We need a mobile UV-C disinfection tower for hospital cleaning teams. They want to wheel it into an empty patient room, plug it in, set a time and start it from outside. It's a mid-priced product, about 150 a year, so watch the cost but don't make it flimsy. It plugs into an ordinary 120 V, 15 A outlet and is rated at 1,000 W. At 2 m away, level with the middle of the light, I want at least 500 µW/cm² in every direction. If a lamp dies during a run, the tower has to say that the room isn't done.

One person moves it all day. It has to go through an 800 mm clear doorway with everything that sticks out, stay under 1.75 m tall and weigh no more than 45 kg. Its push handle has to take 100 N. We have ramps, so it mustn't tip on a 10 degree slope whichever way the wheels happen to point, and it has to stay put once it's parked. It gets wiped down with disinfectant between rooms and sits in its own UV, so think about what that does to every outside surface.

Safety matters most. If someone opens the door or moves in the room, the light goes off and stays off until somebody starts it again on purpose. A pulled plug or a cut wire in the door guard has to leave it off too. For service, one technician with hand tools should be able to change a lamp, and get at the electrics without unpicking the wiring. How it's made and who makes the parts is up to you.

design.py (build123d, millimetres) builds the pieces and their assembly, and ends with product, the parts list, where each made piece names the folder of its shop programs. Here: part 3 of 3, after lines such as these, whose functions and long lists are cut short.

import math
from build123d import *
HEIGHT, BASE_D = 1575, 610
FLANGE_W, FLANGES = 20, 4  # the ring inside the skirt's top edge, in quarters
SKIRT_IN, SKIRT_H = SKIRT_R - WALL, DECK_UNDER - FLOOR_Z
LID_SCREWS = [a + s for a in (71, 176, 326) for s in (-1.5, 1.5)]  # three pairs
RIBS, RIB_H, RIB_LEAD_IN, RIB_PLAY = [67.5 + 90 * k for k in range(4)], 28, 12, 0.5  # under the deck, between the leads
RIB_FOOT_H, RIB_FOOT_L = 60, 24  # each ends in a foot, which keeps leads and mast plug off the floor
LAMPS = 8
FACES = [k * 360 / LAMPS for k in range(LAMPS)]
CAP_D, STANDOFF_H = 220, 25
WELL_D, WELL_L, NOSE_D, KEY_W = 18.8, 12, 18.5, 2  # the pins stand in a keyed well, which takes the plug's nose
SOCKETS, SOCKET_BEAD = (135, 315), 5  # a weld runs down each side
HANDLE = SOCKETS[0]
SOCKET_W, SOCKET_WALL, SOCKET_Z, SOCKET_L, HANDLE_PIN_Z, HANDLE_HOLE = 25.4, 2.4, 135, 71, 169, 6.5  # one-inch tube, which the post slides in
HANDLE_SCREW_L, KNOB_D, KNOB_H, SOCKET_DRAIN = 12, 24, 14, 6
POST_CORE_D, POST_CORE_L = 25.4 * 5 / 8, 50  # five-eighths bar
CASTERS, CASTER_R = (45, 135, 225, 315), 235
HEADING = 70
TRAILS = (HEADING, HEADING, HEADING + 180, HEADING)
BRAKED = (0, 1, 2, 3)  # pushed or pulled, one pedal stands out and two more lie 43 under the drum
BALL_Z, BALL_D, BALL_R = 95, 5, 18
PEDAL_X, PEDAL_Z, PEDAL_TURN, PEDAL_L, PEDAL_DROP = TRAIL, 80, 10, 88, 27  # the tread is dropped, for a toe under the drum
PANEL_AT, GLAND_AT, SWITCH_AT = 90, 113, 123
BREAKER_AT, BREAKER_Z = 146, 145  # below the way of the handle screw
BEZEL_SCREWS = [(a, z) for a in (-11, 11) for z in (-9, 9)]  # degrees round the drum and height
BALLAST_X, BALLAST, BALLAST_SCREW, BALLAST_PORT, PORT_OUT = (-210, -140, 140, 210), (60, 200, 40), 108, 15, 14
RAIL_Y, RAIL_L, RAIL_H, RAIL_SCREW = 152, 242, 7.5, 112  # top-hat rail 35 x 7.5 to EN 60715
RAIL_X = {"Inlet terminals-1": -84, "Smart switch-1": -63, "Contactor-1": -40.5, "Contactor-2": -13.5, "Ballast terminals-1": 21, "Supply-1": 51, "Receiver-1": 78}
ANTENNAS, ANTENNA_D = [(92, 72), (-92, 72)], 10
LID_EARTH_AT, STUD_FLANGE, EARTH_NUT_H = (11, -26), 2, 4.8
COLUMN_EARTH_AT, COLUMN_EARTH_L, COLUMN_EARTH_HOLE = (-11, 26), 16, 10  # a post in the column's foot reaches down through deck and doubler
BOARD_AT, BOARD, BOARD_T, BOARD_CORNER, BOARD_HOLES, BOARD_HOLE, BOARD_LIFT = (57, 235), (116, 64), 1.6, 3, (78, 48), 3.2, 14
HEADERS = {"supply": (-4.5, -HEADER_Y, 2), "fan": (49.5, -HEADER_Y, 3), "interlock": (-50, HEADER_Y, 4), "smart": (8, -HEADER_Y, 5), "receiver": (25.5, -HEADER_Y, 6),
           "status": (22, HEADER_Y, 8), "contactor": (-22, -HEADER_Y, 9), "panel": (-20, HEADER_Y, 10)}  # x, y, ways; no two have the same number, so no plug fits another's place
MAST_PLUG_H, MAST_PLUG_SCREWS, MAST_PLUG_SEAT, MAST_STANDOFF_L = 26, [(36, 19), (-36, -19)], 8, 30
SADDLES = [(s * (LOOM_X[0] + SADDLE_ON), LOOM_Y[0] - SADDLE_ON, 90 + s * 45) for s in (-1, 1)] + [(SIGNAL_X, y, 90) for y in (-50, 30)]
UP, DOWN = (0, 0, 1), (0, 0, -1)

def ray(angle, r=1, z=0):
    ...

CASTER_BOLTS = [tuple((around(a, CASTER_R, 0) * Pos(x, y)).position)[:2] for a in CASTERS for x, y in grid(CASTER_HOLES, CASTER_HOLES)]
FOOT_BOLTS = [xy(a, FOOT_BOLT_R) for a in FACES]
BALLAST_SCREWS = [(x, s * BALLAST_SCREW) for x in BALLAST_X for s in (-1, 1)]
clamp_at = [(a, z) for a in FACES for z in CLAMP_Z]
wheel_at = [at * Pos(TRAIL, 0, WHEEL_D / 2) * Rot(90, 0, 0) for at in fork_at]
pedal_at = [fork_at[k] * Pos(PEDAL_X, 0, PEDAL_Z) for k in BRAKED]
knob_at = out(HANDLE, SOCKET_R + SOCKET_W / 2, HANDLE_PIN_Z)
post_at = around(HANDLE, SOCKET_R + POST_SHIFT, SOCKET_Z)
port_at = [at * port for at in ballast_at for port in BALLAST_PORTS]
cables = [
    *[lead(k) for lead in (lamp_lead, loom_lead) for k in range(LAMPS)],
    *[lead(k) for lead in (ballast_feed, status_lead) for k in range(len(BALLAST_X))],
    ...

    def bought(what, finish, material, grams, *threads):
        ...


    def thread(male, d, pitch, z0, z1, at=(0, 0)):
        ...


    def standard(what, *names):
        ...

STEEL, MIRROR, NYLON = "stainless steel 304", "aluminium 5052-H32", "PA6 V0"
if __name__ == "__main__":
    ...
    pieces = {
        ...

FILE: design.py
        **{f"{name.capitalize()} header plug": bought(f"JST XHP-{ways} connector plug", "white plastic", NYLON, ways / 10) for name, (x, y, ways) in HEADERS.items()},
        "Antenna": bought("puck antenna 433 MHz and 2.4 GHz, M10 x 1 stud", "black plastic", "ABS", 25, thread(True, ANTENNA_D, 1, 0, 11)),
        "Earth lug": bought("ring terminal M5 for 14 AWG", "tin", "copper", 1.5),
        "Earth nut": bought("nut M5 with captive toothed washer", "stainless steel", STEEL, 1.5, thread(False, 5, 0.8, 0, EARTH_NUT_H)),
        "Earth screw": bought("pan head screw M5 x 10 with captive toothed washer", "stainless steel", STEEL, 3.5, thread(True, 5, 0.8, 0, -9.2)),
        "Lid earth stud": bought("earthing weld stud M5 x 10 on a flange 10 x 2", "stainless steel", STEEL, 3, thread(True, 5, 0.8, STUD_FLANGE, 12)),
        # Clinch parts in stainless sheet are of the hardened kind. Screws without a lock nut have a locking patch.
        **standard("CLINCH M4", "Column nut"), **standard("CLINCH M6", "Plug nut", "Foot nut"), **standard("STUD M5x18", "Earth stud"),
        **standard(f"STANDOFF M3x{BOARD_LIFT}", "Board standoff"), **standard(f"STANDOFF M5x{STANDOFF_H}", "Cap standoff"),
        **standard(f"STANDOFF M5x{MAST_STANDOFF_L}", "Mast standoff"), **standard(f"STANDOFF M5x{COLUMN_EARTH_L}", "Column earth post"),
        **standard("ISO7380 M3x8", "Face screw", "Display screw"), **standard("ISO7380 M4x6", "Ballast screw", "Filter screw", "Rail screw", "Saddle screw"),
        **standard("ISO7380 M4x8", "Bezel screw", "Dock screw"), **standard("ISO4762 M5x25", "Mast plug screw"),
        **standard("ISO4762 M5x10", "Cap screw"), **standard("ISO7380 M6x10", "Plug screw"), **standard("ISO7045 M3x6", "Board screw"), **standard("ISO7045 M4x8", "Clamp screw"),
        **standard("ISO4762 M4x40", "Fan screw"), **standard("DIN466 M4", "Air filter nut"), **standard("ISO4017 M6x16", "Caster bolt", "Foot bolt"),
        **standard("ISO7040 M6", "Caster nut"), **standard("ISO4035 M10x1", "Antenna nut"), **standard("ISO4035 M8x1", "Jack nut"),
    }

    def copies(name, count, first=0):
        return [f"{name}-{first + k + 1}" for k in range(count)]

    # ---- Axes: four swivels, four wheels, four brakes, and the handle with its screw. None is driven.
    bodies = {"frame": ["Floor plate-1"], "handle": ["Handle post-1", "Post core-1", "Handle bar-1", *copies("Bar plug", 2)], "handle screw": ["Handle screw-1"]}
    screw_out = 360 * HANDLE_SCREW_L
    joints = [
        {"name": "handle screw", "type": "screw", "on": "handle", "moves": "handle screw", "at": knob_at.position, "axis": ray(HANDLE), "pitch": 1, "range": [0, screw_out], "comes_out": True},
        {"name": "handle", "type": "slide", "on": "frame", "moves": "handle", "at": post_at.position, "axis": UP, "range": [0, SOCKET_L + 5], "comes_out": True,
         "after": {"handle screw": screw_out}, "holds_by": "hand"},  # once the screw is out; screwed in, it pins and clamps the post
    ]
    for k, trail in enumerate(TRAILS):
        n = k + 1
        bodies[f"fork {n}"] = [f"Caster fork-{n}", *copies("Wheel inner ring", 2, 2 * k)]
        bodies[f"wheel {n}"] = [f"Caster hub-{n}", f"Caster tyre-{n}", *copies("Wheel outer ring", 2, 2 * k)]
        joints += [{"name": f"swivel {n}", "type": "hinge", "on": "frame", "moves": f"fork {n}", "at": ray(CASTERS[k], CASTER_R, BALL_Z), "axis": UP},
                   {"name": f"wheel {n}", "type": "hinge", "on": f"fork {n}", "moves": f"wheel {n}", "at": wheel_at[k].position, "axis": ray(HEADING + 90)}]
    stops = [{"joint": "handle", "at": 0, "between": ["Handle post-1", "Socket floor-1"]}]

    for i, k in enumerate(BRAKED):
        n, lever = k + 1, f"Brake pedal-{i + 1}"
        bodies[f"pedal {n}"] = [lever]
        joints.append({"name": f"brake {n}", "type": "hinge", "on": f"fork {n}", "moves": f"pedal {n}", "at": pedal_at[i].position, "axis": ray(TRAILS[k] + 90), "range": [0, PEDAL_TURN],
                       "holds_by": [lever, f"Caster fork-{n}"]})  # the caster's own over-centre spring is not drawn
        stops += [{"joint": f"brake {n}", "at": 0, "between": [lever, f"Caster fork-{n}"]},
                  {"joint": f"brake {n}", "at": PEDAL_TURN, "between": [lever, f"Caster tyre-{n}"]}]

    def half_of(angle):
        return "Column half-1" if 0 < angle <= 180 else "Column half-2"

    devices = ["End stop-1", *RAIL_X, "End stop-2"]
    headers, header_plugs = ([f"{name.capitalize()} {part}-1" for name in HEADERS] for part in ("header", "header plug"))
    joins = [
        # TIG welds, dressed flush where the deck lies. The skirt is drawn tight round floor and flange; rim and ribs are set out on the deck from the pan, over shims.
        ["Skirt-1", "Floor plate-1", "weld"], ["Deck rim-1", "Deck-1", "weld"], ["Cap rim-1", "Cap top-1", "weld"], ["Handle post-1", "Handle bar-1", "weld"],
        ["Column half-1", "Column half-2", "weld"], *[[half, other, "weld"] for half in copies("Column half", 2) for other in ("Column foot-1", "Column plug-1")],
        *[[f"Skirt flange-{k + 1}", other, "weld"] for k in range(FLANGES) for other in ("Skirt-1", f"Skirt flange-{(k + 1) % FLANGES + 1}")],
        *[[f"Gusset-{k + 1}", other, "weld"] for k in range(4) for other in ("Floor plate-1", "Skirt-1", f"Skirt flange-{k // 2 * 2 + 1}")],
        *[[f"Socket pad-{n}", other, "weld"] for n in (1, 2) for other in ("Skirt-1", f"Socket-{n}")], *[[f"Socket floor-{n}", f"Socket-{n}", "weld"] for n in (1, 2)],
        *[[f"Socket weld-{k + 1}", other, "weld"] for k in range(2 * len(SOCKETS)) for other in (f"Socket-{k // 2 + 1}", f"Socket pad-{k // 2 + 1}", "Skirt-1")],
        ["Post core-1", "Handle post-1", "weld"],
        # stitch welds under the deck, and a stud weld
        ["Deck doubler-1", "Deck-1", "weld"], ["Lid earth stud-1", "Deck doubler-1", "weld"],
        *[[f"Deck rib-{k + 1}", other, "weld"] for k in range(len(RIBS)) for other in ("Deck-1", "Deck doubler-1", f"Deck rib-{(k + 1) % len(RIBS) + 1}")],
        # rivet nuts are upset behind the sheet, and the sheet flows into the undercut of a clinch part; both are drawn as plain shanks
        *[[c, "Skirt-1", "crimp"] for c in copies("Skirt nut", len(LID_SCREWS))], *[[c, "Floor plate-1", "press"] for c in copies("Board standoff", 4) + copies("Earth stud", 2)],
        *[[c, "Deck doubler-1", "press"] for c in copies("Mast standoff", 2)],
        *[[c, "Column foot-1", "press"] for c in copies("Foot nut", len(FOOT_BOLTS)) + ["Column earth post-1"]], *[[c, "Column plug-1", "press"] for c in copies("Plug nut", 3)],
        *[[c, "Cap floor-1", "press"] for c in copies("Cap standoff", 4)], *[[f"Column nut-{k + 1}", half_of(a), "press"] for k, (a, z) in enumerate(clamp_at)],
        # lamps
        *[[f"Lamp {part}-{k + 1}", f"Lamp tube-{k + 1}", how] for k in range(LAMPS) for part, how in (("base", "glue"), ("cap", "glue"), ("ring", "press"))],
        *[[f"Clamp cushion-{k + 1}", f"Quartz sleeve-{k // 2 + 1}", "clamp"] for k in range(2 * LAMPS)],
        *[[f"Quartz sleeve-{k + 1}", f"Lamp base-{k + 1}", "glue"] for k in range(LAMPS)],  # the lamp maker's ceramic cement
        *[[f"Lamp plug-{k + 1}", f"Lamp base-{k + 1}", "snap"] for k in range(LAMPS)],
        *[[c, "Deck-1", "snap"] for c in copies("Grommet", LAMPS)],
        # handle and wheels
        *[[c, "Handle bar-1", "press"] for c in copies("Bar plug", 2)], *[[f"Wheel outer ring-{k + 1}", f"Caster hub-{k // 2 + 1}", "press"] for k in range(2 * len(CASTERS))],
        # electrics
        *[[c, "Rail-1", "clamp"] for c in devices],  # each has a sprung clip, and also snaps on and off singly from above
        *[[f"Ballast plug-{k + 1}", f"Ballast-{k // 3 + 1}", "snap"] for k in range(len(port_at))], *[[c, "Timer board-1", "solder"] for c in headers],
        *[[p, h, "press"] for p, h in zip(header_plugs, headers)],  # held by their contacts and a friction ramp
        *[[f"Status plug-{k + 1}", f"Ballast-{k + 1}", "press"] for k in range(len(BALLAST_X))],  # likewise
        ["Door magnet-1", "Magnet hanger-1", "glue"],  # by its own adhesive pad
        *[[c, "Frame plate-1", "magnet"] for c in copies("Holding magnet", 2)],
    ]

    # ---- Order of assembly
    def put(names, way=None, travel=20):
        return {"put": [names] if isinstance(names, str) else names, **({"from": list(way), "travel": travel} if way else {})}

    def each(name, ways, travel=20):
        return [put(f"{name}-{k + 1}", way, travel) for k, way in enumerate(ways)]

    def group(name, steps, way, travel):
        return [{"group": name, "steps": steps}, put("@" + name, way, travel)]

    def from_inside(name, angle, travel):
        return {"put": [name], "path": [-ray(angle, travel), [0, 0, SKIRT_H]]}

    def column_half_steps(half):
        return [put(half), *[put(f"Column nut-{k + 1}", -ray(a), 5) for k, (a, z) in enumerate(clamp_at) if half_of(a) == half]]

    def socket_steps(k):
        n, angle = k + 1, SOCKETS[k]
        return [put(f"Socket pad-{n}", ray(angle)), *group(f"socket {n}", [put(f"Socket-{n}"), put(f"Socket floor-{n}", DOWN)], ray(angle), 20),
                put(copies("Socket weld", 2, 2 * k), ray(angle), 30)]

    def caster_steps(k):
        n = k + 1
        unit = [f"Caster plate-{n}", f"Caster balls-{n}", *bodies[f"fork {n}"], *bodies[f"wheel {n}"], *bodies.get(f"pedal {n}", [])]
        nuts = [{"put": [f"Caster nut-{4 * k + i + 1}"], "path": [[0, 0, -11], Vector(at) - ray(CASTERS[k], CASTER_R)]} for i, at in enumerate(CASTER_BOLTS[4 * k:4 * n])]
        return [put(unit, DOWN, 30), put(copies("Caster bolt", 4, 4 * k), UP), *nuts]

    def lamp_steps(k):
        n, way = k + 1, ray(FACES[k])
        lamp = [f"Quartz sleeve-{n}", *[f"Lamp {part}-{n}" for part in ("tube", "base", "cap", "ring")], *copies("Return wire", 2, 2 * k)]
        # The clamps stand open until their screws draw them shut
        steps = [put(lamp), put([f"Clamp band-{2 * k + 1}", f"Clamp cushion-{2 * k + 1}"], DOWN, 70), put([f"Clamp band-{2 * k + 2}", f"Clamp cushion-{2 * k + 2}"], UP, 40)]
        return [*group(f"lamp {n}", steps, way, 40), put(copies("Clamp screw", 2, 2 * k), way, 12)]

    column_steps = [*column_half_steps("Column half-1"), *group("second half", column_half_steps("Column half-2"), (0, -1, 0), 20),
                    *group("foot", [put("Column foot-1"), put(copies("Foot nut", len(FOOT_BOLTS)), UP, 5), put("Column earth post-1", UP)], DOWN, 20),
                    *group("plug", [put("Column plug-1"), put(copies("Plug nut", 3), DOWN, 5)], UP, 20)]
    # The mast is built and tested on the bench. Each lead goes down through its grommet with bare crimped contacts, which then snap into the mast plug.
    mast_steps = [
        put("Deck-1"), *group("doubler", [put("Deck doubler-1"), put(copies("Mast standoff", 2), UP, MAST_STANDOFF_L + 5), put("Lid earth stud-1", DOWN)], DOWN, 20),
        *each("Deck rib", [DOWN] * len(RIBS), 30), put("Deck rim-1", DOWN), put(copies("Grommet", LAMPS), UP, 10),
        put(["Column shim-1", "Column gasket-1"], UP), *group("column", column_steps, UP, 20), put(copies("Foot bolt", len(FOOT_BOLTS)), DOWN),
        put(copies("Earth lug", 2, 2), DOWN), put(["Earth nut-3", "Earth screw-1"], DOWN),
        *[step for k in range(LAMPS) for step in lamp_steps(k)], put(copies("Lamp plug", LAMPS), DOWN, WELL_L + 3), put(copies("Lead stop", LAMPS), DOWN, 10),
        put("Mast plug-1", DOWN, 40), put(copies("Mast plug screw", 2), DOWN, 35),
        *group("cap floor", [put("Cap floor-1"), put(copies("Cap standoff", 4), DOWN, 30)], UP, 20), put(copies("Plug screw", 3), UP, 15),
        *group("cap", [put("Cap top-1"), put("Cap rim-1", DOWN)], UP, 35), put(copies("Cap screw", 4), UP, 15),
    ]
    BACK = ray(PANEL_AT)
    order = [
        put("Floor plate-1"), put(copies("Board standoff", 4) + copies("Earth stud", 2), DOWN), put("Skirt-1", UP, 30),
        put(copies("Gusset", 4), UP, 130), *each("Skirt flange", [UP] * FLANGES), *[step for k in range(len(SOCKETS)) for step in socket_steps(k)],
        *each("Skirt nut", [ray(a) for a in LID_SCREWS], 12),
        *[step for k in range(len(CASTERS)) for step in caster_steps(k)],
        put("Panel bezel-1", BACK), *[from_inside(f"Bezel screw-{k + 1}", PANEL_AT + a, 32) for k, (a, z) in enumerate(BEZEL_SCREWS)],
        *group("panel", [put("Panel face-1"), put([*copies("Timer button", 2), "Stop button-1", "Interlock jack-1"], BACK, 30), put([*copies("Button nut", 3), "Jack nut-1"], -BACK, 25),
                         put("Timer display-1", -BACK, 10), put(copies("Display screw", 2), BACK, 12)], BACK, 30),
        put(copies("Face screw", 4), BACK, 12),
        put("Cord gland-1", ray(GLAND_AT)), from_inside("Gland nut-1", GLAND_AT, 25),
        put("Main switch-1", ray(SWITCH_AT), 50), put("Switch nut-1", -ray(SWITCH_AT), 48),
        from_inside("Breaker-1", BREAKER_AT, 40), put("Breaker nut-1", ray(BREAKER_AT), 15),
        *[put(f"Earth {part}-{n}", UP) for n in (1, 2) for part in ("lug", "nut")],
        put(copies("Antenna", 2), DOWN), put(copies("Antenna nut", 2), UP, 12),
        put(copies("Ballast", 4), UP, 130), put(copies("Ballast screw", len(BALLAST_SCREWS)), UP, 12),
        put(["Dock socket-1", *copies("Wire saddle", len(SADDLES))], UP, 130), put(copies("Dock screw", 4) + copies("Saddle screw", len(SADDLES)), UP, 12),
        put("Fan-1", UP, 130), put("Fan guard-1", UP, 130), put(copies("Fan screw", 4), UP, 45), put(["Air filter frame-1", "Air filter pad-1"], DOWN), put(copies("Air filter nut", 4), DOWN, 12),
        put(["Mains filter-1", "Filter terminals-1"], UP, 130), put(copies("Filter screw", 2), UP, 12),
        *group("rail", [put("Rail-1"), *[put(c, (1, 0, 0), RAIL_L) for c in devices]], UP, 130), put(copies("Rail screw", 2), UP, 12),
        {"group": "board", "steps": [put("Timer board-1"), put(headers, UP, 10)]}, {"put": ["@board"], "path": [[0, 0, 65], [0, -20, 0], [0, 0, 65]]},
        put(copies("Board screw", 4), UP, 10), put(header_plugs, UP, 10),
        put([f"Ballast plug-{k + 1}" for k in range(2, len(port_at), 3)] + copies("Status plug", len(BALLAST_X)), (0, 1, 0), 10),
        put([f"Ballast plug-{k + 1}" for k in range(len(port_at)) if k % 3 < 2], (0, -1, 0), 10),
        # The pan is now wired and tied. The mast is lowered with the rim's holes over their nuts; its ribs centre it, and the dock's pins turn it home.
        *group("mast", mast_steps, UP, RIB_FOOT_H + 10),
        *each("Lid screw", [ray(a) for a in LID_SCREWS], 12),
        *group("handle", [put("Handle post-1"), put("Post core-1", DOWN, POST_CORE_L + 5), put("Handle bar-1", UP), *each("Bar plug", [ray(HANDLE - 90), ray(HANDLE + 90)])], UP, SOCKET_L + 5),
        put("Handle screw-1", ray(HANDLE), HANDLE_SCREW_L + 2),
        put("Door plug-1", BACK, 10), put(["Mains plug-1", "Remote control-1"], UP),
        *group("detector", [put("Door detector-1"), put(copies("Holding magnet", 2), DOWN, 10), put("Frame plate-1", DOWN)], UP, 20),
        *group("hanger", [put("Magnet hanger-1"), put("Door magnet-1", (1, 0, 0), 10)], UP, 20),
    ]

    product = {
        "name": "Mobile UV-C disinfection tower",
        "yearly": 150,
        "pieces": pieces, "bodies": bodies, "joins": joins, "joints": joints, "stops": stops, "cables": cables, "order": order,
        "beside": ["Magnet hanger-1", "Door magnet-1", "Remote control-1"],
        "rolls": {"along": ray(HEADING), "wheels": [[f"wheel {k + 1}", f"Caster tyre-{k + 1}"] for k in range(len(CASTERS))]},
        "show": [
            {"move": {"swivel 1": 180, "swivel 2": -180, "swivel 4": 180}, "seconds": 0.7},
            {"move": {"roll": 400}, "seconds": 1.3},
            {"move": {"swivel 1": 0, "swivel 2": 0, "swivel 3": 180, "swivel 4": 0}, "seconds": 0.8},
            {"move": {"roll": 0}, "seconds": 1.3},
            {"move": {"brake 1": PEDAL_TURN, "brake 2": PEDAL_TURN}, "seconds": 0.4},
            {"light": True, "seconds": 2},
        ],
        "spec": {"size": [None, None, HEIGHT], "grams": 36400, "volts": 120, "watts": 1000,
                 "loads": [{"on": "Handle bar-1", "newtons": 100, "way": -ray(HANDLE)}]},
    }
